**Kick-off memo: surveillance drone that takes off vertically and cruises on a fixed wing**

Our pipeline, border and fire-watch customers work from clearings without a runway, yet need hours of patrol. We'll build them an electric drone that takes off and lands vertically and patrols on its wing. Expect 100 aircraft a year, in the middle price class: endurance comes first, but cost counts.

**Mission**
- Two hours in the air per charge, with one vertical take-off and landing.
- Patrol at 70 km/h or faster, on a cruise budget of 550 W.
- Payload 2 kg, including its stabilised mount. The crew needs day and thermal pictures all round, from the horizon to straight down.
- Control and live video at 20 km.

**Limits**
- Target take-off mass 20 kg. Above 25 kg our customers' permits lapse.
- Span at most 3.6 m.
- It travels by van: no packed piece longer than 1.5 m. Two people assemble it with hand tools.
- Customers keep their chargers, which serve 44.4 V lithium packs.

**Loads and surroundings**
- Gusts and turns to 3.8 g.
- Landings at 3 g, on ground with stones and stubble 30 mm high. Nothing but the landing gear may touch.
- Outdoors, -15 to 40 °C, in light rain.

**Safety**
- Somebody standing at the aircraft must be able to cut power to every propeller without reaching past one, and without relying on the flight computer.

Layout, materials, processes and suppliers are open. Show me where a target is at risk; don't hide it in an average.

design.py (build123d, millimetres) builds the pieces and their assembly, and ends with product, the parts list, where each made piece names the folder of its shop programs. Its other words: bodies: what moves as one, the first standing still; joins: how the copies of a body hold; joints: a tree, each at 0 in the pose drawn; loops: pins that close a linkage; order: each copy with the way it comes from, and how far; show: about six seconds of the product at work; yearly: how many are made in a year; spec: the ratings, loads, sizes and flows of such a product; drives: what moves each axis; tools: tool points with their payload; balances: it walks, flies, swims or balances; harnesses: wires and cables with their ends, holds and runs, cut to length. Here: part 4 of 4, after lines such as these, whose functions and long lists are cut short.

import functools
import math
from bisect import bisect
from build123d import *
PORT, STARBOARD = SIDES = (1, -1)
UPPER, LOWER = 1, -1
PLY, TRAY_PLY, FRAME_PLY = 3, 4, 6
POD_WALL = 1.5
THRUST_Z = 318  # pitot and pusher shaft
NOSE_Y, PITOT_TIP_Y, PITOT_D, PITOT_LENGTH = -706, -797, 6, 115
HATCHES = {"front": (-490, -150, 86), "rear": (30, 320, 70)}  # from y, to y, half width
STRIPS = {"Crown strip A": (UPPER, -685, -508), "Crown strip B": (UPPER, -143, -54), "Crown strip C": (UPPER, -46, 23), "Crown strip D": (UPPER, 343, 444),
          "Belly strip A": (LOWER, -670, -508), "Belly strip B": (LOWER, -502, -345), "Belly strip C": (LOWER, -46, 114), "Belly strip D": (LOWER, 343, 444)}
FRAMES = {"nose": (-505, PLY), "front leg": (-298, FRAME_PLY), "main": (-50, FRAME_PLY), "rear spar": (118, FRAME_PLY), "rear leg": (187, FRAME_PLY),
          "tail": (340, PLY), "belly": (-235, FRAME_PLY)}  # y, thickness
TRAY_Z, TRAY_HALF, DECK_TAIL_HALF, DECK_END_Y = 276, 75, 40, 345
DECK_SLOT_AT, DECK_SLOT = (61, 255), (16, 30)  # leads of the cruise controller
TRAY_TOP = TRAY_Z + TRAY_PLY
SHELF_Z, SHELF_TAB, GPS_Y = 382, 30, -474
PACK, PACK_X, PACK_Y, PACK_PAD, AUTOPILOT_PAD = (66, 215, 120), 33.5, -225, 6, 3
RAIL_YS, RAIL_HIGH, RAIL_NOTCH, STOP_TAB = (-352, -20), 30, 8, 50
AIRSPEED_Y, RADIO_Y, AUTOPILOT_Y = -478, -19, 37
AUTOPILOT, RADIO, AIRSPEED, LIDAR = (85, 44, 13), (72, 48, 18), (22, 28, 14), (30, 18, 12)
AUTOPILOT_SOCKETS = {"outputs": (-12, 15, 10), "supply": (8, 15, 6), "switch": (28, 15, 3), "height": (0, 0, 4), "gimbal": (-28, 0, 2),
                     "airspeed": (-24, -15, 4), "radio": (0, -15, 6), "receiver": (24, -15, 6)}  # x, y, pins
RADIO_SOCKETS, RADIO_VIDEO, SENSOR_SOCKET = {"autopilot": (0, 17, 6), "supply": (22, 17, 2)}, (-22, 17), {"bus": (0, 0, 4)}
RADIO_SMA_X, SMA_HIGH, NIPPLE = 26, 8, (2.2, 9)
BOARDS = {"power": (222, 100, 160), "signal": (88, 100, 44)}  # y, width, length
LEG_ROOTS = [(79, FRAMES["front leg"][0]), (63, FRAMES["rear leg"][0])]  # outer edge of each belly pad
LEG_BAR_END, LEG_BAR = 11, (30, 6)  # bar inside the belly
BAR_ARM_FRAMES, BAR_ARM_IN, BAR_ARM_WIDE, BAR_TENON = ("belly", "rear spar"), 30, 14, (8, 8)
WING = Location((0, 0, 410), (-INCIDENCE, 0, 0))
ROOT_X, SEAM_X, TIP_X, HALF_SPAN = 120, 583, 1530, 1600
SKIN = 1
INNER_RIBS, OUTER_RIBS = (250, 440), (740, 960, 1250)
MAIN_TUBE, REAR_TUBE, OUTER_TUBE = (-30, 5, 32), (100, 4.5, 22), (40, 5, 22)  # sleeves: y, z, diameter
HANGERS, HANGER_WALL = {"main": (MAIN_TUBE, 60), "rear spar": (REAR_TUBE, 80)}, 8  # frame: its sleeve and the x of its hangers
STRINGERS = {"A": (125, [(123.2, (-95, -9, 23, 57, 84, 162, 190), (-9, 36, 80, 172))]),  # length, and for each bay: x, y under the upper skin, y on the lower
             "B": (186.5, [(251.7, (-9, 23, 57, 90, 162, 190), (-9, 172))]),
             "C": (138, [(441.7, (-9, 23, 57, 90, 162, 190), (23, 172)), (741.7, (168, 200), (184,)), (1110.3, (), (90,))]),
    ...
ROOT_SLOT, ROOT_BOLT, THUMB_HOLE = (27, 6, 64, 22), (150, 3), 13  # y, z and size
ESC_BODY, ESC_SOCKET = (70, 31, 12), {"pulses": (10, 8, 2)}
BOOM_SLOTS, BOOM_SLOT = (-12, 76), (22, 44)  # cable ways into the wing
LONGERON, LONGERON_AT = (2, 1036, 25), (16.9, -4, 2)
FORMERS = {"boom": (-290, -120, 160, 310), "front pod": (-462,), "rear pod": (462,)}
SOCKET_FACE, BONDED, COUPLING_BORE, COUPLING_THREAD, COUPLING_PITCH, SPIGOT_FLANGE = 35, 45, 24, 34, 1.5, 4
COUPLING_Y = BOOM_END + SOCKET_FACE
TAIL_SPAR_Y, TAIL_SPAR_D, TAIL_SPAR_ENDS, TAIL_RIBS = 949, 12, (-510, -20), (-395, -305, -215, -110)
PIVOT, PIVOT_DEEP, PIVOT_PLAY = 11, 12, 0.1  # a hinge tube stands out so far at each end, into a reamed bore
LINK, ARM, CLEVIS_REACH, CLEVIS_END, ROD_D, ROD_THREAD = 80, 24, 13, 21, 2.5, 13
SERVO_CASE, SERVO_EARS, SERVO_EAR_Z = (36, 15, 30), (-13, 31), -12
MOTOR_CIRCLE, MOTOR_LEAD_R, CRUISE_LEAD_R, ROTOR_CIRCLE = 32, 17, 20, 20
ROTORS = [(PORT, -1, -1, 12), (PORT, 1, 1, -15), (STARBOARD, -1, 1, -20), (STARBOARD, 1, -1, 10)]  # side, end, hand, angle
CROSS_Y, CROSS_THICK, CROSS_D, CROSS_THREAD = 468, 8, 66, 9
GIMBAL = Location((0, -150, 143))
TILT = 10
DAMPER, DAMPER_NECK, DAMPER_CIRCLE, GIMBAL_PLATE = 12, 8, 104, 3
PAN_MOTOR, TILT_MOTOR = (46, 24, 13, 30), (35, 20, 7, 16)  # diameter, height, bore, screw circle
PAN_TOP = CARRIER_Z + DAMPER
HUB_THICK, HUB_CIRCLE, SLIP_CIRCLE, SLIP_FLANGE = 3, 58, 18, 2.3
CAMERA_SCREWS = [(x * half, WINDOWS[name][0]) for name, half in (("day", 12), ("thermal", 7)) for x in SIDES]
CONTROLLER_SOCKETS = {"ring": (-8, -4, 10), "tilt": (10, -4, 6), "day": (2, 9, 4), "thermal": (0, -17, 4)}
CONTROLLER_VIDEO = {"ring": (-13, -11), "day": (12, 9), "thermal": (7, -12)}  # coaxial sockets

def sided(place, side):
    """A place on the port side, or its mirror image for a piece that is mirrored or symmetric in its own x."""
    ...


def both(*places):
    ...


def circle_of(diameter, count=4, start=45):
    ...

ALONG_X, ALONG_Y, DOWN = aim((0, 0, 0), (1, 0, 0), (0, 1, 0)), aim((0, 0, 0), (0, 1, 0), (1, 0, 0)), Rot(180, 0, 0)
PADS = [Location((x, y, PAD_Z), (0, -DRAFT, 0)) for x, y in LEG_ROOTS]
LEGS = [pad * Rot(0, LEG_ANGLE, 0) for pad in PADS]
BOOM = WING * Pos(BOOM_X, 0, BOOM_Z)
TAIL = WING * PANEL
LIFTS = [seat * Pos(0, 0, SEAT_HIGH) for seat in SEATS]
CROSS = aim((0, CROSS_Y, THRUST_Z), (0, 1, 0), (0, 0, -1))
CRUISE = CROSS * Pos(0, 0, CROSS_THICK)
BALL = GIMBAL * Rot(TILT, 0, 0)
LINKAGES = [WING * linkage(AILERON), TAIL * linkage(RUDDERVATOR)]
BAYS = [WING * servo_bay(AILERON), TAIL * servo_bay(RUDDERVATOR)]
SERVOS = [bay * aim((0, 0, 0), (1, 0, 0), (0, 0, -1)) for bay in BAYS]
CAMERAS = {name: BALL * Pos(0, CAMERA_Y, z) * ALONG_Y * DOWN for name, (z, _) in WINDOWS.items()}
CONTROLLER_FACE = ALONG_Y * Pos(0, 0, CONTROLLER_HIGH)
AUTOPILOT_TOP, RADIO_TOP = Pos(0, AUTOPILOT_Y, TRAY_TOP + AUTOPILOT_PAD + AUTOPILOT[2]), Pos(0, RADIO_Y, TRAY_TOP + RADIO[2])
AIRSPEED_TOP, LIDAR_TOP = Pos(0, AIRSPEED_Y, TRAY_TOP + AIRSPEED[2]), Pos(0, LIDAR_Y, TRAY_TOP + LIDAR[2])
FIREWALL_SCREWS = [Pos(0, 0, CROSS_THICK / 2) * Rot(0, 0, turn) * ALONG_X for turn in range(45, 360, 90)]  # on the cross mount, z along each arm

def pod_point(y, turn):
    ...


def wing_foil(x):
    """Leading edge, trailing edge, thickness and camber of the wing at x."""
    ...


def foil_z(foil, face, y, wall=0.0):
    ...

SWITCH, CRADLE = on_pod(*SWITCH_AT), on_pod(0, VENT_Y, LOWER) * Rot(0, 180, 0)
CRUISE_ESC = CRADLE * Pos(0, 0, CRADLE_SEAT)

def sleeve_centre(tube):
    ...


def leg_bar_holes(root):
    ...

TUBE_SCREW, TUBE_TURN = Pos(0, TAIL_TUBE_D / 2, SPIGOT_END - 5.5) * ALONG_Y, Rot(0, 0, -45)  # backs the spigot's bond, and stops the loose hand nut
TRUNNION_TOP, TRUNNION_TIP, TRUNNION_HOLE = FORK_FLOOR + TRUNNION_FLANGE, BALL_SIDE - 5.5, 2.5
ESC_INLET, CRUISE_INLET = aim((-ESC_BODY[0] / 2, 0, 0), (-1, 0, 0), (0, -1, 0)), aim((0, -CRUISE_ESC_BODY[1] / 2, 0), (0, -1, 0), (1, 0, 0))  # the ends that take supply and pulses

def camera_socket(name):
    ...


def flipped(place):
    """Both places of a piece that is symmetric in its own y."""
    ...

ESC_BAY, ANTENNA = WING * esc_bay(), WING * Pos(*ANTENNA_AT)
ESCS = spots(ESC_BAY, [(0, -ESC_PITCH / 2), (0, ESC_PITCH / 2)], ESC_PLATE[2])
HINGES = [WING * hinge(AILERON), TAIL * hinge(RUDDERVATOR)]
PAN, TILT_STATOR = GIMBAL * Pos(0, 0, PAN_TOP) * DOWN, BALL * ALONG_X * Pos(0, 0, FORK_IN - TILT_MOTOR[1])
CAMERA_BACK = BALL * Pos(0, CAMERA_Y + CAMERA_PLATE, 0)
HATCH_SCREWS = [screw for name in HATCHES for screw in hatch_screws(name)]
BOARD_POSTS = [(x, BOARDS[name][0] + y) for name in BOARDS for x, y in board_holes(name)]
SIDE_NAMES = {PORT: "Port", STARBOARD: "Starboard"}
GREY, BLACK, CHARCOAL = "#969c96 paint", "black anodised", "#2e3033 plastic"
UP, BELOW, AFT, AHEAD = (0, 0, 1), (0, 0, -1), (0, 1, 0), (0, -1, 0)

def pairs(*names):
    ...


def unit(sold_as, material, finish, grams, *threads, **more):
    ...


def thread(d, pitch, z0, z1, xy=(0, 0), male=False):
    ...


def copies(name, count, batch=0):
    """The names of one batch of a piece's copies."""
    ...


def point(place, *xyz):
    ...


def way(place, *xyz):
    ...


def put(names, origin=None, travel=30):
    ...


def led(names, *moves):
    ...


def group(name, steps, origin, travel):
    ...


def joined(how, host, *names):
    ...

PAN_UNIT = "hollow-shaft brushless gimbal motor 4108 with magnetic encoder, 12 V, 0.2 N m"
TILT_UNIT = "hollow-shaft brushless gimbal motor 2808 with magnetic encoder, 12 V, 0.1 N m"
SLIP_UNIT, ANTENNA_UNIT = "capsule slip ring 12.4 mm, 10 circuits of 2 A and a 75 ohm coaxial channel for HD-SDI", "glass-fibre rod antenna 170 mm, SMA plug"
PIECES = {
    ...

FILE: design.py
    "Pan motor stator": unit(PAN_UNIT, "aluminium and steel", BLACK, 70, *(thread(3, 0.5, 0, 5, xy) for xy in circle_of(PAN_MOTOR[3]))),
    "Pan motor rotor": unit(PAN_UNIT, "aluminium and steel", BLACK, 45, *(thread(3, 0.5, PAN_MOTOR[1], PAN_MOTOR[1] - 5.6, xy) for xy in circle_of(PAN_MOTOR[3]))),
    "Tilt motor stator": unit(TILT_UNIT, "aluminium and steel", BLACK, 38, *(thread(2, 0.4, 0, 5, xy) for xy in circle_of(TILT_MOTOR[3]))),
    "Tilt motor rotor": unit(TILT_UNIT, "aluminium and steel", BLACK, 22, *(thread(2, 0.4, TILT_MOTOR[1], TILT_MOTOR[1] - 5.6, xy) for xy in circle_of(TILT_MOTOR[3]))),
    "Slip ring body": unit(SLIP_UNIT, "ABS", "black plastic", 6),
    "Slip ring rotor": unit(SLIP_UNIT, "ABS", "black plastic", 2),
    "Day camera": unit("10x zoom block camera, 1080p HD-SDI, 12 V 3 W", "aluminium", BLACK, 95, *(thread(2, 0.4, 0, 5, (x, 0)) for x, _ in CAMERA_SCREWS[:2])),
    "Thermal camera": unit("thermal camera core 640 x 512 with 25 mm lens, SDI, 5 V 1 W", "aluminium", BLACK, 45, *(thread(2, 0.4, 0, 5, (x, 0)) for x, _ in CAMERA_SCREWS[2:])),
    "Day window": unit("coated optical window 38 x 1.5", "glass", "#17191c paint", 4),
    "Thermal window": unit("germanium window 26 x 1.5", "germanium", "#4a2c2c paint", 4),
    "Gimbal controller": unit("two-axis brushless gimbal controller with IMU and HD-SDI video switch, 12 V", "FR4", "green plastic", 14),
}
for shell in pairs("fuselage shell"):
    PIECES[shell]["inside"] = "black plastic"
for bar, (root_x, _) in zip(("Front leg bar", "Rear leg bar"), LEG_ROOTS):
    PIECES[bar]["threads"] = [thread(4, 0.7, 0, 0) | {"from": point(place), "to": point(place, 0, 0, LEG_BAR[1])} for place in leg_bar_holes(root_x)]
# Machine screws that the motors shake come with a locking patch; liquid thread lock would crack the polycarbonate
for shaken in ("Motor screw", "Rotor screw", "Boom bolt", "Firewall screw", "Bracket screw", "Panel screw", "Apex screw", "Cruise motor screw", "Servo arm screw", "Plate screw", "Hatch screw",
               "Board screw", "Standoff screw", "Cradle screw", "Tail tube screw", "Upper carrier screw", "Lower carrier screw", "Pan stator screw", "Pan rotor screw", "Hub screw", "Tilt stator screw", "Tilt rotor screw"):
    PIECES[shaken]["lock"] = "polyamide locking patch, DIN 267-28"
PIECES["Cross mount"]["threads"] = [thread(4, 0.7, 0, 0) | {"from": point(arm, 0, 0, CROSS_D / 2), "to": point(arm, 0, 0, CROSS_D / 2 - CROSS_THREAD)} for arm in FIREWALL_SCREWS]
PIECES["Pushrod"]["threads"] = [thread(2.5, 0.45, z, abs(z - ROD_THREAD), male=True) for z in (0, LINK - 2 * CLEVIS_REACH)]
PIECES["Tail socket"]["threads"] = [thread(COUPLING_THREAD, COUPLING_PITCH, 0, -15, male=True)]
PIECES["Tail nut"]["threads"] = [thread(COUPLING_THREAD, COUPLING_PITCH, -19, 0)]

# "glue" is epoxy between wood, carbon and metal, and a tough two-part polyurethane on the polycarbonate, which grows more with heat than what it lies on
JOINS, BODIES, JOINTS, LOOPS, DRIVES = [], {"airframe": ["Port fuselage shell-1"]}, [], [], []


def axis(name, on, place, direction, members, **more):
    BODIES[name] = members
    JOINTS.append({"name": name, "type": "hinge", "on": on, "moves": name, "at": point(place), "axis": way(place, *direction), **more})


def fuselage_steps():
    shells, frames = [name + "-1" for name in pairs("fuselage shell")], [f"{name.capitalize()} frame-1" for name in FRAMES]
    fairings, sleeves, bars = [name + "-1" for name in pairs("root fairing")], ["Centre main sleeve-1", "Centre rear sleeve-1"], ["Front leg bar-1", "Rear leg bar-1"]
    ledges, seals = ([f"{name.capitalize()} hatch {piece}-1" for name in HATCHES] for piece in ("ledge", "seal"))
    strips, rails, stops = [name + "-1" for name in STRIPS], copies("Battery rail", 2), copies("Battery stop", 2)
    hangers = [copies(f"{name.capitalize()} hanger", 2) for name in HANGERS]
    for k, shell in enumerate(shells):
        JOINS.extend(joined("glue", shell, *frames, *strips, *ledges, "Firewall-1", "Controller cradle-1", "Pitot bush-1", fairings[k], *sleeves, *bars)
                     + joined("glue", f"Stub rib-{k + 1}", fairings[k], *sleeves) + joined("glue", frames[1 + 3 * k], bars[k])
                     + joined("glue", f"{BAR_ARM_FRAMES[k].capitalize()} frame-1", bars[k])
                     + joined("glue", frames[2 + k], *hangers[k]) + joined("glue", sleeves[k], *hangers[k])
                     + joined("glue", rails[k], "Battery tray-1", "Avionics deck-1", *stops)
                     + joined("glue", ledges[k], seals[k]) + joined("press", ledges[k], *copies("Hatch insert", 4, k)))
    # All brass inserts are knurled and melted in: "press"
    JOINS.extend(joined("glue", *shells) + joined("glue", "Battery tray-1", *frames[:3], frames[6], *stops, "Battery pad-1", "Airspeed sensor-1")
                 + joined("glue", "Avionics deck-1", *frames[2:6], "Autopilot pad-1", "Data radio-1")
                 + joined("glue", "Receiver shelf-1", frames[0], "Satellite receiver-1") + joined("glue", "Autopilot pad-1", "Autopilot-1")
                 + joined("glue", "Pitot bush-1", "Pitot tube-1") + joined("press", "Controller cradle-1", *copies("Cradle insert", 2)))
    kit = [put("Battery tray-1"), put(rails, UP), put(stops, UP, 40), put(frames[1], AHEAD, 240), put(frames[0], AHEAD), put(frames[2], AFT, 50), put("Avionics deck-1", AFT, 50),
           put(frames[3], AFT, 260), put(frames[4], AFT, 240), put(frames[5], AFT, 90), put(hangers[0], AFT), put(hangers[1], AHEAD), put("Receiver shelf-1", AFT),
           put(bars[0], BELOW), put(frames[6], AFT), put(bars[1], AFT),
           put(copies("Standoff", len(BOARD_POSTS)), UP), put(copies("Standoff screw", len(BOARD_POSTS)), BELOW, 12),
           put(copies("Carrier post", 4), BELOW), put(copies("Upper carrier screw", 4), UP),
           put("Height sensor-1", UP), put(copies("Sensor screw", 2), UP), put(copies("Sensor nut", 2), BELOW, 20)]
    across, buttons = (STARBOARD, 0, 0), [[put(switch, way(place, *UP)), put(f"Switch nut-{k + 1}", way(place, *BELOW))]
                                          for k, (switch, place) in enumerate(zip(("Motor stop switch-1", "Arming switch-1"), both(SWITCH)))]
    return [put(shells[0]), *buttons[0], put(strips, across, 40), *group("cradle", [put("Controller cradle-1"), put(copies("Cradle insert", 2), way(CRADLE, *UP))], across, 60),
            *group("frames", kit, across, 300), put("Firewall-1", across, 100),
            *group("pitot", [put("Pitot bush-1"), put("Pitot tube-1", AFT, 130)], across, 40),
            put(ledges, across, 200), *group("starboard shell", [put(shells[1]), *buttons[1]], across, 200), put(sleeves, across, 260),
            *(put(name, (side, 0, 0), 70) for k, side in enumerate(SIDES) for name in (f"Stub rib-{k + 1}", fairings[k])),
            *(put(f"Hatch insert-{k + 1}", way(screw, *UP)) for k, screw in enumerate(HATCH_SCREWS)), put(seals, UP, 60)]


def leg_steps():
    steps = []
    for k, (pad, leg) in enumerate(zip(both(*PADS), both(*LEGS))):
        out, name = way(leg, *UP), f"{SIDE_NAMES[SIDES[k // 2]]} leg-{k % 2 + 1}"
        steps += group(f"leg {k + 1}", [put(f"Leg bracket-{k + 1}"), put(name, out), put(f"Leg clamp plate-{k + 1}", out),
                                        put([f"Upper leg bolt-{k + 1}", f"Lower leg bolt-{k + 1}"], way(leg, *BELOW), 40), put(copies("Leg nut", 2, k), out)], way(pad, *BELOW), 30)
        steps.append(put(copies("Bracket screw", 4, k), way(pad, *BELOW), 14))
    return steps


def servo_steps(side, k):
    """Servo, cover and linkage of an aileron (k = 0) or ruddervator (k = 1)."""
    n, name = 2 * SIDES.index(side) + k, f"{SIDE_NAMES[side].lower()} {('aileron', 'ruddervator')[k]}"
    bay, link, shaft = sided(BAYS[k], side), sided(LINKAGES[k], side), way(sided(SERVOS[k], side), *UP)
    case, output, arm, screw, pushrod = (f"{piece}-{n + 1}" for piece in ("Servo case", "Servo output", "Servo arm", "Servo arm screw", "Pushrod"))
    clevises, pins, nuts = (copies(piece, 2, n) for piece in ("Clevis", "Clevis pin", "Pushrod nut"))
    JOINS.extend([[pin, clevis, "press"] for pin, clevis in zip(pins, clevises)])
    axis(name + " servo", "airframe", bay, (1, 0, 0), [output, arm, screw])
    axis(name + " pushrod", name, link * Pos(0, 0, -ARM), (1, 0, 0), [pushrod, *clevises, *pins, *nuts])
    LOOPS.append({"between": [name + " pushrod", name + " servo"], "at": point(link, 0, -LINK, -ARM), "axis": way(link, 1, 0, 0)})
    DRIVES.append({"joint": name, "by": [case, output], "rated": 0.5, "peak": 1.5, "speed": 400})
    return [*group(name + " drive", [put([case, output]), put(arm, shaft), put(screw, shaft),
                                     put(f"{SIDE_NAMES[side]} {('wing', 'tail')[k]} servo cover-1", way(bay, *BELOW), 40), put(copies("Servo screw", 2, n), shaft, 12)], way(bay, *BELOW), 40),
            put(copies("Cover screw", 4, n), way(bay, *BELOW)),
            *group(name + " link", [put(pushrod), *(put(copy, way(link, *end)) for copy, end in zip(nuts + clevises, 2 * (AHEAD, AFT)))], way(link, *BELOW), 20),
            put(pins, way(link, side, 0, 0), 10)]


def surface_steps(side, k):
    """An aileron (k = 0) or ruddervator (k = 1), built aside and slid onto its inner pivot."""
    n, kind = SIDES.index(side), ("Aileron", "Ruddervator")[k]
    place, name = sided(HINGES[k], side), f"{SIDE_NAMES[side].lower()} {kind.lower()}"
    tube, horn, along = f"{kind} hinge tube-{n + 1}", f"{kind} horn-{n + 1}", way(place, side, 0, 0)
    upper, lower = copies("Ruddervator skin", 2, n)[::side] if k else (f"Aileron skin {'AB'[n]}-1", f"Aileron skin {'BA'[n]}-2")
    ribs = copies("Ruddervator rib", 3, n) if k else [f"Aileron rib {letter}-{n + 1}" for letter in "ABC"]
    JOINS.extend(joined("glue", lower, upper, horn, *ribs) + joined("glue", upper, *ribs) + joined("glue", tube, *ribs))
    axis(name, "airframe", place, (1, 0, 0), [upper, lower, tube, horn, *ribs], range=[[-20, 20], [-25, 25]][k])
    steps = [put(lower), put(ribs, way(place, *UP)), put(tube, along, 700), put(upper, way(place, *UP)), put(horn, way(place, *BELOW))]
    return [{"group": name, "steps": steps}, led("@" + name, way(place, side * (PIVOT + 2), 0, 0), way(place, 0, 120, 0))]


def boom_steps(side):
    """The boom is built in its upper shell; the lower shell closes it once the motors' leads and the tail lead lie in the formers."""
    n, s, up, down, aft = SIDES.index(side), SIDE_NAMES[side], way(WING, *UP), way(WING, *BELOW), way(WING, *AFT)
    upper, lower, socket, yoke, neck, *channels = (f"{name}-{n + 1}" for name in ("Upper boom shell", "Lower boom shell", "Tail socket", "Tail yoke", "Neck tube",
                                                                                  "Front motor channel", "Rear motor channel"))
    saddle, (seats, posts, strips, battens) = f"{s} boom saddle-1", (copies(name, 2, n) for name in ("Motor seat", "Boom post", "Boom longeron", "Boom batten"))
    formers = [copy for name, ys in FORMERS.items() for copy in copies(f"{name.capitalize()} former", len(ys), n)]
    JOINS.extend(joined("glue", upper, lower, socket, saddle, *seats, *posts, *battens) + joined("glue", lower, socket, *posts, *battens) + joined("glue", saddle, *posts)
                 + joined("glue", neck, yoke, socket) + joined("glue", yoke, channels[1], *strips) + joined("glue", channels[0], *strips)
                 + [[*pair, "glue"] for pair in (*zip(battens, strips), *zip(channels, seats))]
                 + [join for former in formers for join in joined("glue", former, upper, lower, *strips)])
    nose_first = [copy for _, copy in sorted(zip(sum(FORMERS.values(), ()), formers))]
    ladder = [put(strips[0]), *(put(copy, aft, LONGERON[1] + 20) for copy in (*nose_first, strips[1])),
              *(put(batten, (side * hand, 0, 0)) for batten, hand in zip(battens, SIDES)), put(yoke, aft, 60), put(neck, aft, 50), put(socket, aft, 60)]
    motors = [put([f"Lift motor {piece}-{2 * n + k}" for piece in ("base", "windings", "bell")], up) for k in (1, 2)]
    steps = [put(upper), put(seats, down, 40), put(posts, down, 70), put(channels, down, 40), *motors, put(copies("Motor screw", 8, n), down, 60),
             *group(f"{s.lower()} ladder", ladder, down, 70), put(lower, down, 40), put(saddle, up, 40)]
    return [*group(f"{s.lower()} boom", steps, down, 40), put(copies("Boom bolt", 2, n), down, 70)]


def stiffened(skin_copy, side, face, inner):
    """A wing skin, and the stringers that are glued into it."""
    stringers = []
    for name, (_, bays) in STRINGERS.items():
        rows = [(on, x < SEAM_X) for x, *ys in bays for on, row in zip((UPPER, LOWER), ys) for _ in row]
        stringers += [copy for copy, row in zip(copies(f"Stringer {name}", len(rows), SIDES.index(side)), rows) if row == (face, inner)]
    JOINS.extend(joined("glue", skin_copy, *stringers))
    return [put(skin_copy), put(stringers, way(WING, 0, 0, -face), 40)]


def inner_wing_steps(side):
    n, s = SIDES.index(side), SIDE_NAMES[side]
    up, down, out, bay = way(WING, *UP), way(WING, *BELOW), (side, 0, 0), way(sided(ESC_BAY, side), *BELOW)
    one = lambda *names: [f"{name}-{n + 1}" for name in names]
    upper, lower, cuff, frame = (f"{s} {name}-1" for name in ("inner upper skin", "inner lower skin", "inner cuff", "controller frame"))
    ribs, webs, blocks = one("Root rib", "Inner rib A", "Inner rib B", "Inner seam rib"), one("Front spar web", "Rear spar web"), copies("Boom hardpoint", 2, n)
    main, rear, outer, nut, *plugs = one("Main sleeve", "Rear sleeve", "Outer sleeve", "Root nut", "Main sleeve plug", "Rear sleeve plug")
    JOINS.extend(joined("glue", main, plugs[0]) + joined("glue", rear, plugs[1]) + joined("glue", *one("Antenna plug", "Antenna rod"))
                 + joined("glue", cuff, upper, lower) + joined("snap", ribs[2], *copies("Rib grommet", 3, n)) + joined("snap", upper, *copies("Blanking plug", 2, n)))
    JOINS.extend(joined("glue", lower, upper, frame, *ribs, *webs) + joined("glue", upper, *ribs, *webs) + joined("glue", main, *ribs) + joined("glue", rear, *ribs[:2])
                 + joined("glue", outer, *ribs[2:]) + joined("glue", ribs[0], nut) + joined("glue", ribs[3], *blocks) + joined("press", frame, *copies("Plate insert", 6, n))
                 + [join for web_copy, hardpoint in zip(webs, blocks) for join in joined("glue", web_copy, hardpoint, *ribs)])
    steps = [*stiffened(lower, side, LOWER, True), put([frame, cuff], up), put(copies("Plate insert", 6, n), bay), put(webs, up, 60), put(ribs, up, 60),
             put(copies("Rib grommet", 3, n), out, 10), put([main, rear], (-side, 0, 0), 480), put(outer, out, 170),
             put([nut, plugs[1]], out, 10), put(plugs[0], out, 170), put(blocks, up, 40), put(one("Antenna jack"), up, 40), put(one("Antenna nut"), down), *boom_steps(side),
             put(copies("Speed controller", 2, n), bay), put(one("Controller plate"), bay), put(copies("Plate screw", 6, n), bay),
             *group(f"{s.lower()} inner cover", stiffened(upper, side, UPPER, True), up, 50)]
    return [*group(f"{s.lower()} inner wing", steps, out, 350), led(one("Wing thumb screw"), (-side * 100, 0, 0), (0, 0, 100))]


def outer_wing_steps(side):
    n, s = SIDES.index(side), SIDE_NAMES[side]
    up, out = way(WING, *UP), (side, 0, 0)
    one = lambda *names: [f"{name}-{n + 1}" for name in names]
    upper, lower, cuff, frame, hinge_rib, tip = (f"{s} {name}-1" for name in ("outer upper skin", "outer lower skin", "outer cuff", "wing servo frame", "hinge rib", "wing tip"))
    ribs, webs, tongues = one("Outer seam rib", "Outer rib A", "Outer rib B", "Outer rib C"), one("Outer spar web", "Aileron spar web"), copies("Panel tongue", 2, n)
    spar, joiner = one("Outer spar", "Outer joiner")
    JOINS.extend(joined("glue", lower, upper, frame, hinge_rib, tip, *ribs, *webs) + joined("glue", upper, hinge_rib, tip, *ribs, *webs)
                 + joined("glue", cuff, upper, lower) + joined("glue", ribs[0], *tongues)
                 + joined("glue", spar, joiner, *ribs[:2]))  # the spar slides in ribs B and C as the skins grow with heat
    steps = [*stiffened(lower, side, LOWER, False), put([frame, cuff], up), put(webs, up, 50), put(ribs[1:], up, 50), put(hinge_rib, up),
             *group(f"{s.lower()} seam rib", [put(ribs[0]), put(tongues, out)], up, 50),
             put(spar, (-side, 0, 0), 700), put(joiner, (-side, 0, 0), 200), *group(f"{s.lower()} outer cover", stiffened(upper, side, UPPER, False), up, 50),
             *surface_steps(side, 0), put(tip, way(sided(HINGES[0], side), side, 0, 0)), *servo_steps(side, 0)]
    return [*group(f"{s.lower()} outer wing", steps, out, 170), put(copies("Panel screw", 2, n), up, 40), put(copies("Blanking plug", 2, n), up)]


def tail_half_steps(side):
    n, s, panel = SIDES.index(side), SIDE_NAMES[side], sided(TAIL, side)
    up, down, out, ahead = way(panel, *UP), way(panel, *BELOW), way(panel, side, 0, 0), way(WING, *AHEAD)
    apex, lower, frame, fairing = (f"{s} {name}-1" for name in ("apex half", "lower tail skin", "tail servo frame", "corner fairing"))
    ribs = copies("Tail rib", len(TAIL_RIBS), n)
    upper, cuff, spar, spar_web, tube, nut, spigot = (f"{name}-{n + 1}" for name in ("Upper tail skin", "Tail cuff", "Tail spar", "Tail spar web", "Tail tube", "Tail nut", "Tail spigot"))
    JOINS.extend(joined("glue", lower, upper, frame, apex, fairing, spar_web, cuff, *ribs) + joined("glue", upper, apex, fairing, spar_web, cuff, *ribs)
                 + joined("glue", spar, apex, fairing, *ribs) + joined("glue", tube, fairing, spigot))
    return [put(lower), put([frame, spar_web, cuff], up), put(ribs, up), put(apex, way(panel, -side, 0, 0)), put(spar, out, 520), put(upper, up),
            *surface_steps(side, 1), put(fairing, out, 60),
            put(tube, ahead, 60), *group(f"{s.lower()} hand nut", [put(nut), put(f"Friction ring-{n + 1}", ahead, 40)], ahead, 60), put(spigot, ahead, 90),
            put(f"Tail tube screw-{n + 1}", way(sided(BOOM * ALONG_Y * TUBE_TURN * TUBE_SCREW, side), *UP)), *servo_steps(side, 1)]


def tail_steps():
    JOINS.extend(joined("glue", "Port apex half-1", *copies("Apex tongue", 2)))
    steps = [*tail_half_steps(PORT), put(copies("Apex tongue", 2), (STARBOARD, 0, 0), 50), *group("starboard tail", tail_half_steps(STARBOARD), (STARBOARD, 0, 0), 50),
             put("Apex screw-1", way(WING, *UP)), put("Apex screw-2", way(WING, *BELOW))]
    return group("tail", steps, way(WING, *AFT), 50)


def gimbal_steps():
    right, left, back, front = (PORT, 0, 0), (STARBOARD, 0, 0), way(BALL, *AFT), way(BALL, *AHEAD)
    cameras = [put("Camera plate-1"), put(["Day camera-1", "Thermal camera-1"], front), put(copies("Camera screw", 4), back)]
    turret = [put("Ball shell-1"), put(["Day window-1", "Thermal window-1"], front), put(["Tilt motor stator-1", "Tilt motor rotor-1"], right), put(copies("Tilt stator screw", 4), left, 100),
              put(["Tilt bearing inner ring-1", "Tilt bearing outer ring-1"], left), *group("cameras", cameras, back, 80), put(copies("Camera plate screw", 2), back),
              put("Gimbal controller-1", back), put(copies("Gimbal controller screw", 2), back)]
    drive = [put(["Pan motor stator-1", "Pan motor rotor-1"]), put("Pan hub-1", BELOW), put(copies("Pan rotor screw", 4), BELOW)]
    dampers = copies("Damper rubber", 4)
    mount = [put("Gimbal plate-1"), put(dampers, BELOW), put("Carrier ring-1", BELOW)]
    steps = [put("Gimbal fork-1"), put(copies("Hub insert", 4), UP, 40), *group("turret", turret, BELOW, 100), put(copies("Tilt rotor screw", 4), right),
             put(["Trunnion-1", "Tilt stop pin-1"], left), put(copies("Trunnion screw", 3), left), *group("pan drive", drive, UP, 40), put(copies("Hub screw", 4), UP, 40),
             *group("mount", mount, UP, 40), put(copies("Pan stator screw", 4), UP), put(["Slip ring body-1", "Slip ring rotor-1"], UP, 40), put(copies("Slip ring screw", 2), UP),
             put("Ball back-1", (0, 1, -0.4), 50), put(copies("Ball screw", 4), back), put("Fork cap-1", right), put("Fork cap-2", left),
             put(copies("Fork cap screw", 2), right), put(copies("Fork cap screw", 2, 1), left)]
    JOINS.extend(joined("snap", "Gimbal plate-1", *dampers) + [["Carrier ring-1", damper, "snap"] for damper in dampers])
    JOINS.extend(joined("glue", "Ball shell-1", "Day window-1", "Thermal window-1", "Tilt bearing outer ring-1") + joined("glue", "Pan hub-1", "Slip ring rotor-1")
                 + joined("glue", "Gimbal fork-1", "Tilt stop pin-1") + joined("press", "Gimbal fork-1", *copies("Hub insert", 4)) + joined("press", "Trunnion-1", "Tilt bearing inner ring-1"))
    axis("gimbal pan", "airframe", GIMBAL, UP,
         ["Gimbal fork-1", "Pan motor rotor-1", "Pan hub-1", "Slip ring rotor-1", "Trunnion-1", "Tilt stop pin-1", "Tilt bearing inner ring-1", "Tilt motor rotor-1", *copies("Fork cap", 2),
          *copies("Trunnion screw", 3), *(copy for name in ("Pan rotor screw", "Hub insert", "Hub screw", "Fork cap screw", "Tilt rotor screw") for copy in copies(name, 4))])
    axis("gimbal tilt", "gimbal pan", GIMBAL, right,
         ["Ball shell-1", "Ball back-1", "Day window-1", "Thermal window-1", "Day camera-1", "Thermal camera-1", "Camera plate-1", "Gimbal controller-1", "Tilt motor stator-1",
          "Tilt bearing outer ring-1", *copies("Camera plate screw", 2), *copies("Gimbal controller screw", 2),
          *(copy for name in ("Tilt stator screw", "Ball screw", "Camera screw") for copy in copies(name, 4))], range=[-30 - TILT, 90 - TILT])
    DRIVES.extend([{"joint": "gimbal pan", "by": ["Pan motor stator-1", "Pan motor rotor-1"], "rated": 0.12, "peak": 0.2, "speed": 60},
                   {"joint": "gimbal tilt", "by": ["Tilt motor rotor-1", "Tilt motor stator-1"], "rated": 0.06, "peak": 0.1, "speed": 60}])  # the stator rides in the ball
    return [*group("gimbal", steps, BELOW, 90), put(copies("Lower carrier screw", 4), BELOW, 60)]


def equipment_steps():
    """Through the hatches: up off the deck, along to the opening, and out. The cruise motor goes in from behind, and is screwed from outside."""
    aft = lambda name, y: led(name, (0, 0, 50), (0, 200 - y, 0), (0, 0, 200))
    motor = [put([f"Cruise motor {piece}-1" for piece in ("base", "windings", "bell")]), put("Cross mount-1", AHEAD), put(copies("Cruise motor screw", 4), AHEAD)]
    return [led("Cruise controller-1", way(CRADLE, 0, 0, 24), (0, -35, 0), (0, 0, 250)), led("Controller strap-1", way(CRADLE, 0, 0, 20), (0, 0, 250)),
            put(copies("Cradle screw", 2), way(CRADLE, *UP), 250),
            *group("cruise motor", motor, AFT, 50), *(put(f"Firewall screw-{k + 1}", way(CROSS * screw, *UP)) for k, screw in enumerate(FIREWALL_SCREWS)),
            aft("Data radio-1", RADIO_Y), aft("Autopilot pad-1", AUTOPILOT_Y), aft("Autopilot-1", AUTOPILOT_Y),
            aft("Signal board-1", BOARDS["signal"][0]), aft("Power board-1", BOARDS["power"][0]), put(copies("Board screw", 6), UP, 200),
            led(copies("Board screw", len(BOARD_POSTS))[6:], (0, 0, 40), (0, 90, 0), (0, 0, 200)),
            led("Airspeed sensor-1", (0, 0, 20), (0, 100, 0), (0, 0, 200)), led("Satellite receiver-1", (0, 0, 3), (0, 90, 0), (0, 0, 100)),
            led("Battery pad-1", (0, 0, RAIL_HIGH + 1), (0, -90, 0), (0, 0, 200))]


ROTOR_NAMES = [f"{SIDE_NAMES[side].lower()} {'rear' if end > 0 else 'front'} rotor" for side, end, _, _ in ROTORS]


def field_steps():
    up, packs, straps = way(WING, *UP), copies("Battery pack", 2), copies("Battery strap", 2)
    blades = [f"Lift propeller {'CCW' if rotor[2] > 0 else 'CW'}-{k // 2 + 1}" for k, rotor in enumerate(ROTORS)]
    for k, name in enumerate(ROTOR_NAMES):
        axis(name, "airframe", LIFTS[k], UP, [f"Lift motor bell-{k + 1}", blades[k], f"Rotor washer-{k + 1}", *copies("Rotor screw", 4, k)])
        DRIVES.append({"joint": name, "by": [f"Lift motor base-{k + 1}", f"Lift motor bell-{k + 1}"], "rated": 1.8, "peak": 2.9, "speed": 6290 * 6})
    axis("pusher", "airframe", CRUISE, BELOW, ["Cruise motor bell-1", "Pusher propeller-1", "Pusher washer-1", "Pusher nut-1"])
    DRIVES.append({"joint": "pusher", "by": ["Cruise motor base-1", "Cruise motor bell-1"], "rated": 1.8, "peak": 2.7, "speed": 7000 * 6})
    JOINS.extend(join for strap in straps for join in joined("tie", strap, "Battery tray-1", *packs))  # drawn tight through a buckle and closed by hook and loop
    return [*(put([f"Antenna plug-{k}", f"Antenna rod-{k}"], way(WING, *BELOW)) for k in (1, 2)), put(blades, up), put(copies("Rotor washer", 4), up), put(copies("Rotor screw", 16), up),
            put("Pusher propeller-1", AFT, 40), put("Pusher washer-1", AFT), put("Pusher nut-1", AFT),
            *(led(pack, (0, 0, RAIL_HIGH - PACK_PAD + 1), (0, -90, 0), (0, 0, 200)) for pack in packs), {"put": straps, "in_place": "threaded"}, put(["Front hatch-1", "Rear hatch-1"], UP),
            *(put(f"Hatch screw-{k + 1}", way(screw, *UP)) for k, screw in enumerate(HATCH_SCREWS))]


ORDER = [*fuselage_steps(), *leg_steps(), *gimbal_steps(), *equipment_steps(), put(["Main joiner-1", "Rear joiner-1"], (PORT, 0, 0), 600),
         *inner_wing_steps(PORT), *inner_wing_steps(STARBOARD), *tail_steps(), *outer_wing_steps(PORT), *outer_wing_steps(STARBOARD), *field_steps()]


# ---------------------------------------------------------------- wiring
#         VMOT lies behind a transistor switch, which the latching stop button on the nose opens; each of its five outlets has a 60 A fuse.
#         +12V (radio, gimbal), +5V (autopilot, sensors) and a +7V4 for the two servos of each side come from four 5 A converters on VSYS, each with its own fuse.
#         Radio and gimbal each have a 1.1 A resettable fuse on the signal board.
# Lift motors:  one 80 A controller each, in the inner wings; power J3 to J6 (XT60, AWG12), phases AWG12 with bullets in the boom, pulses from signal board J2, J3.
# Cruise motor: 100 A controller in the belly vent; power J7 (XT90, AWG10), phases AWG10 with bullets in the tail cone, pulses from signal board J6.
# Servos:       supply and pulses from signal board J2, J3, with a latching pair at each wing seam, boom and tail coupling, and slack to draw it out.
# Gimbal:       +12V from signal board J8, commands from the autopilot and HD-SDI video on coax to the radio, all through the slip ring; the controller in the ball
#               drives both motors and reads their encoders, the pan motor's back through the slip ring.
# Sensors:      satellite receiver, airspeed, height and the arming button go straight to the autopilot.

OUTPUTS = ["FRONT_P", "REAR_P", "AILERON_P", "TAIL_P", "CRUISE", "FRONT_S", "REAR_S", "AILERON_S", "TAIL_S"]
SIGNAL_SOCKETS = {"J1": ["CURRENT", "VOLTAGE", *4 * ["GND"], "+5V", "+7V4_S", "+7V4_S", "+7V4_P", "+7V4_P", "+12V"],
                  **{ref: [f"FRONT_{s}", f"REAR_{s}", f"AILERON_{s}", f"+7V4_{s}", f"TAIL_{s}", *4 * ["GND"], f"+7V4_{s}"] for ref, s in (("J2", "P"), ("J3", "S"))},
                  "J4": [*(net + "_IN" for net in OUTPUTS), "GND"], "J5": ["+5V", "+5V", "CURRENT", "VOLTAGE", "GND", "GND"],
                  "J6": ["CRUISE", None, "GND"], "J7": ["+12V_RADIO", "GND"], "J8": ["+12V_GIMBAL", None, None, "GND"]}
MOTOR_NETS = ["U", "V", "W", "5V", "ANGLE", "0V"]
SLIP_NETS = ["+12V_GIMBAL", "GND", "GIMBAL_TX", "GIMBAL_RX", *("PAN_" + net for net in MOTOR_NETS)]
LIFT_AMPS, PHASE_AMPS, CRUISE_AMPS, CRUISE_PHASE_AMPS, SERVO_AMPS = 26, 34, 28, 36, 1  # at the drives' rated torque
FINE, THIN, SERVO_WIRE, LIFT_WIRE, CRUISE_WIRE, PACK_WIRE = "AWG30 PTFE", "AWG28 silicone", "AWG22 silicone", "AWG12 silicone", "AWG10 silicone", "AWG8 silicone"
WORLD, OUT = Location(), (1, 0, 0)
HULL = Pos(0, 0, 30)  # the bare (x, y, z) of wires in the fuselage are measured from here
HARNESSES = []


def end_on(copy, by, place, spot, out, row, **more):
    return {"on": copy, "by": by, "at": point(place, *spot), "out": way(place, *out), "row": way(place, *row), **more}


def socket_of(copy, place, sockets, name, family="GH", **more):
    x, y, pins = sockets[name]
    return end_on(copy, f"JST {family} {pins}", place, (x, y, 0), UP, OUT, keyed="its name on the case", **more)


def header(board, ref, **more):
    return {"board": f"{board} board-1", "ref": ref, **more}


def taped(copy, place, spot, along):
    return {"by": "tape", "on": copy, "at": point(place, *spot), "along": way(place, *along)}


def on_deck(x, y, lift):
    return taped("Avionics deck-1" if y > FRAMES["main"][0] else "Battery tray-1", WORLD, (x, y, TRAY_TOP + lift), AFT)


def on_flank(side, y, turn=math.pi / 2):
    spot = pod_point(y, turn)
    return taped(f"{SIDE_NAMES[side]} fuselage shell-1", WORLD, (side * (spot.X - POD_WALL - 2.5), y, spot.Z), AFT)


def inline(by, place, spot, out, row, mate, **more):
    """One half of a pair of plugs that hangs in the wires."""
    return {"by": by, "at": point(place, *spot), "out": way(place, *out), "row": way(place, *row), "mates": mate, **more}


def breakout(place, spot, along):
    return {"at": point(place, *spot), "along": way(place, *along)}


def wires(nets, size, amps, start="a", end="b", pins=None, end_pins=None):
    """A wire for each net, from pin 1 onward unless the pins are given; amps: on supplies and phases."""
    out = []
    for k, net in enumerate(nets):
        if net:
            ground, supply, phase = net.endswith(("GND", "0V")), net.startswith(("+", "VBAT", "VMOT")) or net.endswith("5V"), net.endswith(("_U", "_V", "_W"))
            colour = "black" if ground or phase and size != FINE else "red" if supply else ("white", "yellow", "blue", "green", "orange")[k % 5]
            out.append([net, f"{start}.{pins[k] if pins else k + 1}", f"{end}.{end_pins[k] if end_pins else k + 1}", f"{size} {colour}", amps if ground or supply or phase else 0.01])
    return out


def harness(name, after, ends, runs, holds=None, **conductors):
    placed = lambda via: [point(HULL, *spot) if isinstance(spot, tuple) else spot for spot in via]
    runs = [{**run, "via": placed(run["via"])} if isinstance(run, dict) else placed(run) for run in runs]
    HARNESSES.append({"name": name, "after": after, "ends": ends, "holds": holds or {}, "runs": runs, **conductors})


def lead(name, after, a, via, b, holds=None, cover=None, **conductors):
    """A harness of one run."""
    run = ["a", *via, "b"]
    harness(name, after, {"a": a, "b": b}, [{"via": run, "cover": cover} if cover else run], holds, **conductors)


def controller_ends(copy, place, inlet, pitch):
    """Supply leads, pulse socket and phase leads of a speed controller."""
    high = ESC_SOCKET["pulses"][1]
    return (end_on(copy, "lead", place * inlet, (-5, high, 0), UP, OUT, pitch=pitch), socket_of(copy, place * inlet, ESC_SOCKET, "pulses"),
            end_on(copy, "lead", place * Rot(0, 0, 180) * inlet, (0, high + 1.5, 0), UP, OUT, pitch=pitch))


def phases(name):
    return [f"{name}_{phase}" for phase in "UVW"]


def wing_wiring(side):
    n, s, wing, boom, tail = SIDES.index(side), SIDE_NAMES[side], sided(WING, side), sided(BOOM, side), sided(TAIL, side)
    w, b, t, f = ((lambda x, y, z, place=place: point(place, side * x, y, z)) for place in (wing, boom, tail, HULL))
    outboard, inboard = (side, 0, 0), (-side, 0, 0)
    on_skin = lambda x, y, lift: taped(f"{s} inner lower skin-1", wing, (side * x, y, foil_z(wing_foil(x), LOWER, y, SKIN) + lift), outboard)
    on_rib = lambda y: taped(f"Root rib-{n + 1}", wing, (side * (ROOT_X + PLY / 2), y, ROOT_SLOT[1]), outboard)
    laid, rigged, ladder, bolted = f"Controller plate-{n + 1}", {"after": f"Wing thumb screw-{n + 1}"}, f"@{s.lower()} ladder", {"after": f"Controller plate-{n + 1}"}
    ends = [controller_ends(f"Speed controller-{2 * n + k + 1}", flipped(place)[n], ESC_INLET, 5) for k, place in enumerate(ESCS)]
    feeds = [[300, f(17, 195, 322), f(52, 120, 335), f(74, 35, 360), w(108, 13, 5), "t", 215, w(180, 2, 4), w(250, 30, 2)],
             [260, f(38, 195, 318), f(68, 120, 322), f(86, 55, 355), w(108, 41, 5), "t", 215, w(185, 24, 4), w(250, 62, 2)]]
    # The phases cross in the boom, so that their bullets lie straight between its two cable ways, and are drawn out through them
    drops = [[245, w(405, 28, 0), w(432, 7.5, 5), w(450, 7.5, 5), w(510, 2, 3), w(543, -8, -12), b(-7, -2, 8)],
             [245, w(405, 72, 0), w(432, 68, 5), w(450, 68, 5), w(510, 72, 3), w(550, 78, -10), b(7, 70, 9)]]
    tails = [[41, "t", 440, b(-4, 310, 0), b(-5, 160, 0), b(-11, 112, 0), b(-8, 80, -2)], [41, "t", 505, b(0, -290, 0), b(5, -120, 0), b(11, -71, 0), b(9, -15, -2)]]
    for k, (name, (supply, _, output)) in enumerate(zip(("rear", "front"), ends)):
        motor, nets = 2 * n + 1 - k, wires(phases(f"{name.upper()}_{s[0]}"), LIFT_WIRE, PHASE_AMPS)
        bullets = functools.partial(inline, "bullet", boom, (side * (-8, 8)[k], sum(BOOM_SLOTS) / 2, 0), row=UP, pitch=6.5, amps=60, mm2=4, keyed="coloured shrink tube")  # 4 mm gold bullets
        lead(f"{s} {name} feed", laid, header("Power", f"J{3 + 2 * n + k}", keyed="all four outlets are alike", **rigged), feeds[k], supply,
             {"t": on_rib((12.5, 41.5)[k])}, wires=wires(["GND", f"VMOT{2 * n + k + 1}"], LIFT_WIRE, LIFT_AMPS))
        lead(f"{s} {name} phases", laid, output, drops[k], bullets((AHEAD, AFT)[k], mate=f"{s} {name} motor.b"), cover="braid", wires=nets)
        holds = {"t": taped(f"{name.capitalize()} pod former-{n + 1}", boom, (0, FORMERS[name + " pod"][0], -4), AFT)}  # reached through the pod's opening
        pins = {str(pin + 1): point(LIFTS[motor], MOTOR_LEAD_R + x, y, 0) for pin, (x, y) in enumerate(circle_of(5.6, 3, 0))}
        lead(f"{s} {name} motor", ladder, end_on(f"Lift motor base-{motor + 1}", "lead", LIFTS[motor], (MOTOR_LEAD_R, 0, 0), BELOW, AFT, pins=pins), tails[k],
             bullets((AFT, AHEAD)[k], mate=f"{s} {name} phases.b", **bolted), holds, wires=nets)

    ref, servo_nets = f"J{2 + n}", lambda name: ["GND", f"+7V4_{s[0]}", f"{name}_{s[0]}"]
    seam, saddle, coupling = (functools.partial(inline, "JST SM 3", place, (side * x, y, z), row=row, keyed="label")
                              for place, x, y, z, row in ((wing, SEAM_X + 40, 78, 4, AFT), (wing, 512, 108, 3, AFT), (boom, 0, COUPLING_Y, 0, OUT)))
    harness(f"{s} wing signals", laid,
            {"a": header("Signal", ref, keyed="red sleeve to port, green to starboard", **rigged), "rear": ends[0][1], "front": ends[1][1],
             "aileron": seam(inboard, mate=f"{s} aileron lead.b", after=f"@{s.lower()} outer wing"), "tail": saddle(inboard, mate=f"{s} boom lead.a")},
            [{"via": ["a", 230, f(48, 84, 315), f(92, 62, 345), w(108, 50, 4), w(135, 52, 3), "t1", 32, "y1"], "cover": ("red braid", "green braid")[n]},
             ["y1", 110, w(250, 46, 4), "rear"], ["y1", 105, w(250, 76, 3), "front"],
             {"via": ["y1", 275, w(250, 72, 9), w(290, 104, 6), w(385, 108, 4), w(432, 100, 4), w(448, 100, 4), "y2"], "cover": "braid"},
             ["y2", 160, w(510, 90, 4), w(SEAM_X - 12, 84, 4), "aileron"], ["y2", 41, "tail"]],
            {"t1": on_skin(185, 60, 4.2), "y1": breakout(wing, (side * 215, 64, -6), outboard), "y2": breakout(wing, (side * 462, 100, 4), outboard)},
            wires=[*wires([f"FRONT_{s[0]}", "GND"], THIN, 0.01, end="front", pins=(1, 6)), *wires([f"REAR_{s[0]}", "GND"], THIN, 0.01, end="rear", pins=(2, 7)),
                   *wires(servo_nets("AILERON"), SERVO_WIRE, SERVO_AMPS, end="aileron", pins=(8, 4, 3)), *wires(servo_nets("TAIL"), SERVO_WIRE, SERVO_AMPS, end="tail", pins=(9, 10, 5))])
    lead(f"{s} boom lead", ladder, saddle(outboard, mate=f"{s} wing signals.tail", **bolted),
         [705, w(540, 96, -2), w(553, 90, -12), b(9, 96, 12), b(11.5, 112, 4), b(8, 160, 2), b(8, 310, 2), b(9, 480, -2), b(0, 520, 0), b(0, 620, 0)],
         coupling(AHEAD, mate=f"{s} tail lead.b", after="@tail"), cover="twisted", wires=wires(servo_nets("TAIL"), SERVO_WIRE, SERVO_AMPS))
    servos = [end_on(f"Servo case-{2 * n + k + 1}", "lead", sided(place, side), (0, sum(SERVO_EARS) / 2, -6 - SERVO_CASE[2]), BELOW, AFT, pitch=1.9) for k, place in enumerate(SERVOS)]
    lead(f"{s} aileron lead", f"@{s.lower()} aileron drive", servos[0], [475, w(OUTER_RIBS[1], 82, 4), w(OUTER_RIBS[0], 84, 4), w(715, 115, 3), w(690, 148, 3), w(668, 110, 3)],
         seam(outboard, mate=f"{s} wing signals.aileron"), cover="twisted", wires=wires(servo_nets("AILERON"), SERVO_WIRE, SERVO_AMPS))
    lead(f"{s} tail lead", f"@{s.lower()} ruddervator drive", servos[1], [470, t(TAIL_RIBS[-1], 995, 0), t(-85, 1040, 0), t(-50, 1035, 0), t(-5, 1015, 0), t(0, 940, 0)],
         coupling(AFT, mate=f"{s} boom lead.b"), cover="twisted", wires=wires(servo_nets("TAIL"), SERVO_WIRE, SERVO_AMPS))
    lead(f"{s} aerial", laid, end_on("Data radio-1", "SMA", RADIO_TOP, (side * RADIO_SMA_X, 0, SMA_HIGH), UP, OUT, **rigged),
         [235, f(46, -10, 330), f(75, 4, 372), w(112, 6, 6), w(135, 6, 5), "t", 240, w(250, 14, 6), w(310, 44, 9), w(365, 54, 9)],
         end_on(f"Antenna jack-{n + 1}", "lead", sided(ANTENNA, side), (-3 * side, 0, 10), inboard, AFT), {"t": on_skin(195, 8, 1.2)},
         cables=[{"kind": "coax RG178", "d": 1.8, "from": "a", "to": "b"}])

def fuselage_wiring():
    laid, pilot = "Battery pad-1", functools.partial(socket_of, "Autopilot-1", AUTOPILOT_TOP, AUTOPILOT_SOCKETS)
    radio = functools.partial(socket_of, "Data radio-1", RADIO_TOP, RADIO_SOCKETS)
    supply, pulses, output = controller_ends("Cruise controller-1", CRUISE_ESC, CRUISE_INLET, 5.6)
    pack_top, sleeve = TRAY_TOP + PACK_PAD + PACK[2], sleeve_centre(REAR_TUBE)
    for n, side in enumerate(SIDES):  # the packs are plugged in on their tops, under the front hatch
        s, pack, x, nets = SIDE_NAMES[side], f"Battery pack-{n + 1}", side * PACK_X, wires(["GND", "VBAT"], PACK_WIRE, 2 * LIFT_AMPS + CRUISE_AMPS / 2)
        plug = functools.partial(inline, "SB50", WORLD, (x, PACK_Y, pack_top + 11), row=OUT, amps=120, keyed="both packs are alike")
        lead(f"{s} pigtail", laid, header("Power", f"J{n + 1}"), [135, (side * 28, 146, 325), "t", 315, (x, 30, 355), (x, -50, 350), point(WORLD, x, -120, pack_top + 10)],
             plug(AFT, mate=f"{s} battery.b", after=pack), {"t": taped("Centre rear sleeve-1", WORLD, sleeve + (x, 0, -REAR_TUBE[2] / 2 - 6.4), AHEAD)}, wires=nets)
        lead(f"{s} battery", pack, end_on(pack, "lead", WORLD, (x, PACK_Y - 95, pack_top), UP, OUT, pitch=7), [80], plug(AHEAD, mate=f"{s} pigtail.b"), wires=nets)
    lead("Cruise feed", "Cradle screw-1", header("Power", "J7", after=laid), [165, (-15, 230, 328), (-52, 238, 318), "t", 125, (-55, 232, 212), (-30, 212, 200)], supply,
         {"t": taped("Avionics deck-1", WORLD, (-DECK_SLOT_AT[0] - 2.5, DECK_SLOT_AT[1] - 6, TRAY_Z + TRAY_PLY / 2), BELOW)}, wires=wires(["GND", "VMOT5"], CRUISE_WIRE, CRUISE_AMPS))
    # A turn of slack in the tail cone lets the motor come out with its bullets
    bullets = functools.partial(inline, "bullet", CRUISE, (CRUISE_LEAD_R, 0, -50), row=AFT, pitch=7.5, amps=80, mm2=6, keyed="coloured shrink tube")  # 5.5 mm gold bullets
    nets = wires(phases("CRUISE"), CRUISE_WIRE, CRUISE_PHASE_AMPS)
    lead("Cruise phases", "Cradle screw-1", output, [265, (0, 340, 227), (22, 366, 245), (42, 366, 285), (10, 362, 315), (-18, 372, 290)],
         bullets(BELOW, mate="Cruise motor.b", after="@cruise motor"), cover="braid", wires=nets)
    lead("Cruise motor", "@cruise motor", end_on("Cruise motor base-1", "lead", CRUISE, (CRUISE_LEAD_R, 0, 0), BELOW, AFT, pitch=5.6), [36], bullets(UP, mate="Cruise phases.b"), wires=nets)
    lead("Cruise pulses", "Cradle screw-1", header("Signal", "J6", after=laid), [135, (42, 112, 282), (60, 150, 262), "t", 145, point(WORLD, DECK_SLOT_AT[0], DECK_SLOT_AT[1] - 5, TRAY_Z), (40, 225, 205)], pulses,
         {"t": on_deck(DECK_SLOT_AT[0], 210, 1)}, "twisted", wires=wires(["CRUISE", "GND"], THIN, 0.01, pins=(1, 3)))
    lead("Rails", laid, header("Power", "J8"), [125, (-42, 245, 300), (-57, 215, 275), "t", 145, (-54, 140, 272), (-20, 118, 305)], header("Signal", "J1"),
         {"t": on_deck(-60, 175, 4)}, "braid", wires=wires(SIGNAL_SOCKETS["J1"], SERVO_WIRE, 2))
    lead("Outputs", laid, header("Signal", "J4"), [50, (-12, 62, 286)], pilot("outputs"), wires=wires(SIGNAL_SOCKETS["J4"], THIN, 0.1))
    lead("Autopilot supply", laid, header("Signal", "J5"), [50, (8, 62, 286)], pilot("supply"), wires=wires(SIGNAL_SOCKETS["J5"], THIN, 0.5))
    lead("Radio supply", laid, header("Signal", "J7"), [80, (32, 68, 280), (50, 58, 262), "t", 75, (42, 4, 278)], radio("supply"),
         {"t": on_deck(50, 35, 1)}, "twisted", wires=wires(SIGNAL_SOCKETS["J7"], THIN, 0.7))
    lead("Telemetry", laid, pilot("radio"), [45, (0, 10, 286)], radio("autopilot"), cover="twisted", wires=wires([None, "RADIO_TX", "RADIO_RX", None, None, "GND"], THIN, 0.01))
    lead("Height", laid, pilot("height"), [140, (0, 55, 300), (-12, 100, 298)], socket_of("Height sensor-1", LIDAR_TOP, SENSOR_SOCKET, "bus"), cover="twisted",
         wires=wires(["+5V", "HEIGHT_TX", "HEIGHT_RX", "GND"], THIN, 0.15))
    for side, name, start, via, nets in ((PORT, "Motor stop", header("Power", "J9"), [375, (14, 136, 288), (70, 118, 295), (104, 30, 322)], ["ENABLE", "GND"]),
                                         (STARBOARD, "Arming", pilot("switch"), [310, (15, 46, 308), (-60, 20, 318)], ["+3V3", "ARM", "ARM_LAMP"])):
        lead(name, laid, start, [*via, (side * 99, -50, 328), "t1", 275, (side * 99, -298, 328), "t2", 205, (side * 70, -505, 328)],
             end_on(f"{name} switch-1", "lead", sided(SWITCH, side), (0, 0, -18), BELOW, OUT, pitch=2), {"t1": on_flank(side, -140, 1.35), "t2": on_flank(side, -400, 1.35)},
             "twisted", wires=wires(nets, THIN, 0.02))
    tapes = lambda side: {"t1": on_flank(side, -140), "t2": on_flank(side, -370)}
    flank = lambda side: [230, (side * 40, 18, 288), (side * 92, -15, 296), (side * 102, -50, 302), "t1", 245, (side * 102, -298, 302), "t2"]
    lead("Satellites", laid, pilot("receiver"), [*flank(PORT), 175, (85, -405, 325), (20, -425, 358)],
         end_on("Satellite receiver-1", "lead", WORLD, (0, GPS_Y + 25, SHELF_Z + PLY + 5), AFT, OUT, pitch=1), tapes(PORT), "braid",
         wires=wires(["+5V", "GPS_TX", "GPS_RX", "COMPASS_SCL", "COMPASS_SDA", "GND"], THIN, 0.2))
    lead("Airspeed", laid, pilot("airspeed"), [*flank(STARBOARD), 105, "t3", 110, (-25, -470, 284)],
         socket_of("Airspeed sensor-1", AIRSPEED_TOP, SENSOR_SOCKET, "bus"), tapes(STARBOARD) | {"t3": on_deck(-62, -425, 1.6)}, "braid", wires=wires(["+5V", "SCL", "SDA", "GND"], THIN, 0.02))
    pitot_end = PITOT_TIP_Y + PITOT_LENGTH
    for name, x, spot, out, via in (("Total", 5, (0, pitot_end + NIPPLE[1], THRUST_Z), AFT, [185]), ("Static", -5, (0, pitot_end - 4, THRUST_Z - NIPPLE[1]), BELOW, [210, (-3, -650, 250)])):
        lead(f"{name} pressure", laid, end_on("Pitot tube-1", "fitting", WORLD, spot, out, OUT), via,
             end_on("Airspeed sensor-1", "fitting", AIRSPEED_TOP, (x, -AIRSPEED[1] / 2 - NIPPLE[1], -5), AHEAD, OUT), cables=[{"kind": "silicone hose 4x2", "d": 4, "from": "a", "to": "b"}])


def gimbal_wiring():
    g, b = (functools.partial(point, place) for place in (GIMBAL, BALL))
    face = CAMERA_BACK * CONTROLLER_FACE
    controller = functools.partial(socket_of, "Gimbal controller-1", face, CONTROLLER_SOCKETS, family="SH")
    video = lambda name, side: end_on("Gimbal controller-1", "U.FL", face, (*CONTROLLER_VIDEO[name], 0), UP, AFT, exit=way(face, side, 0, 0), keyed="its name on the board")
    coax = lambda start, end: [{"kind": "micro coax 75 ohm", "d": 0.81, "from": start, "to": end}]
    ring = lambda copy, z, out: end_on(copy, "lead", GIMBAL, (0, 0, z), out, OUT, pins={str(k + 1): g(x, y, z) for k, (x, y) in enumerate(circle_of(3, len(SLIP_NETS)))})
    laid, top = "Slip ring screw-1", PAN_TOP + GIMBAL_PLATE
    axle = [g(-56, 0, 1), g(-42, 0, 0)]
    harness("Turret", laid, {"a": ring("Slip ring rotor-1", top - 30.1, BELOW), "b": controller("ring", fitted_in_place=True), "video": video("ring", STARBOARD)},
            [["a", 110, g(-10, 0, 70), *(g(-65.3 * math.sin(a), 0, 65.3 * math.cos(a)) for a in map(math.radians, (28, 42, 56))), g(-59.5, 0, 24), "t",
              100, *axle, b(-30, 22, 2), b(-20, 40, 4), "b"], ["t", 80, *axle, b(-32, 20, 8), "video"]],
            {"t": {"by": "glue", "on": "Trunnion-1", "at": g(-TRUNNION_TOP - 1.7, 0, 12), "along": list(BELOW)}}, wires=wires(SLIP_NETS, FINE, 0.6), cables=coax("a", "video"))
    lead("Tilt motor", "Gimbal controller screw-1", end_on("Tilt motor stator-1", "lead", TILT_STATOR, (13, 0, 0), BELOW, AFT, pitch=1), [50, b(25, 24, 0), b(20, 38, 2)], controller("tilt"),
         wires=wires(["TILT_" + net for net in MOTOR_NETS], FINE, 0.5))
    for name, via, picture in (("day", [65, b(29, 18, -22), b(14, 38, -14)], [45, b(30, 16, -11)]), ("thermal", [65, b(26, 16, 25), b(12, 38, 20)], [55, b(27, 16, 17)])):
        camera, socket = f"{name.capitalize()} camera-1", CAMERAS[name] * camera_socket(name)
        harness(f"{name.capitalize()} camera", "Gimbal controller screw-1",
                {"a": end_on(camera, "JST SH 4", socket, (0, 0, 0), UP, OUT, keyed="label"), "b": controller(name), "picture": end_on(camera, "lead", socket, (0, 7, 0), UP, OUT), "video": video(name, PORT)},
                [["a", *via, "b"], ["picture", *picture, "video"]], cables=coax("picture", "video"),
                wires=wires(["+12V_GIMBAL" if name == "day" else "THERMAL_5V", "GND", *(f"{name.upper()}_{net}" for net in ("TX", "RX"))], FINE, 0.3))
    later = {"after": "Battery pad-1"}
    harness("Gimbal", laid,
            {"a": ring("Slip ring body-1", top + SLIP_FLANGE, UP), "pan": end_on("Pan motor stator-1", "JST SH 6", GIMBAL, (18.5, 0, PAN_TOP), UP, AFT), "supply": header("Signal", "J8", **later),
             "pilot": socket_of("Autopilot-1", AUTOPILOT_TOP, AUTOPILOT_SOCKETS, "gimbal", **later),
             "video": end_on("Data radio-1", "U.FL", RADIO_TOP, (*RADIO_VIDEO, 0), UP, AFT, exit=[STARBOARD, 0, 0], **later)},
            [["a", 27, "y1", 70, g(18, 36, top + 9), g(20, 14, top + 10), "pan"], {"via": ["y1", 125, (-12, -80, 246), (-36, -60, 258), "t", 22, "y2"], "cover": "braid"},
             ["y2", 45, (-44, 2, 266), "video"], ["y2", 80, (-48, 30, 278), "pilot"], ["y2", 115, (-52, 40, 262), (-44, 66, 280), "supply"]],
            {"y1": breakout(GIMBAL, (0, 22, top + 9), AFT), "t": on_deck(-48, -32, 1.7) | later, "y2": breakout(HULL, (-48, -12, 256), AFT)},
            wires=[*wires(SLIP_NETS[:2], FINE, 0.6, end="supply", end_pins=(1, 4)), *wires(SLIP_NETS[2:4], FINE, 0, end="pilot", pins=(3, 4)),
                   *wires(SLIP_NETS[4:], FINE, 0.6, end="pan", pins=range(5, 11))], cables=coax("a", "video"))


gimbal_wiring()
fuselage_wiring()
wing_wiring(PORT)
wing_wiring(STARBOARD)


def lift(turns):
    return {name: 360 * turns * rotor[2] for name, rotor in zip(ROTOR_NAMES, ROTORS)}


def steer(roll, pitch):
    return {"port aileron": roll, "starboard aileron": -roll, "port ruddervator": pitch, "starboard ruddervator": pitch}


product = {
    "name": "VTOL fixed-wing surveillance drone",
    "yearly": 100,
    "pieces": PIECES, "bodies": BODIES, "joins": JOINS, "joints": JOINTS, "loops": LOOPS, "drives": DRIVES, "order": ORDER, "harnesses": HARNESSES,
    "balances": True,
    "tools": [{"on": "Gimbal plate-1", "at": point(GIMBAL, 0, 0, PAN_TOP), "payload_kg": 2}],  # the gimbal's mount; the gimbal drawn is part of this load
    "spec": {"size": [2 * HALF_SPAN, None, None], "grams": 20000, "volts": 44.4, "watts": 550, "run_hours": 2, "use": "outdoor", "celsius": [-15, 40]},
    "show": [{"move": {**lift(4), "gimbal tilt": 70}, "seconds": 1.5, "steady": True},
             {"move": {**lift(8), "pusher": 1080, **steer(0, -22), "gimbal tilt": 25, "gimbal pan": -90}, "seconds": 1.5, "steady": True},
             {"move": {"pusher": 2520, **steer(18, 20), "gimbal pan": 120, "gimbal tilt": 45}, "seconds": 1.5, "steady": True},
             {"move": {"pusher": 3600, **steer(-18, 0), "gimbal pan": 30}, "seconds": 1, "steady": True},
             {"move": {**lift(11), "pusher": 3960, **steer(0, 0), "gimbal pan": 0, "gimbal tilt": 0}, "seconds": 1, "steady": True}],
}
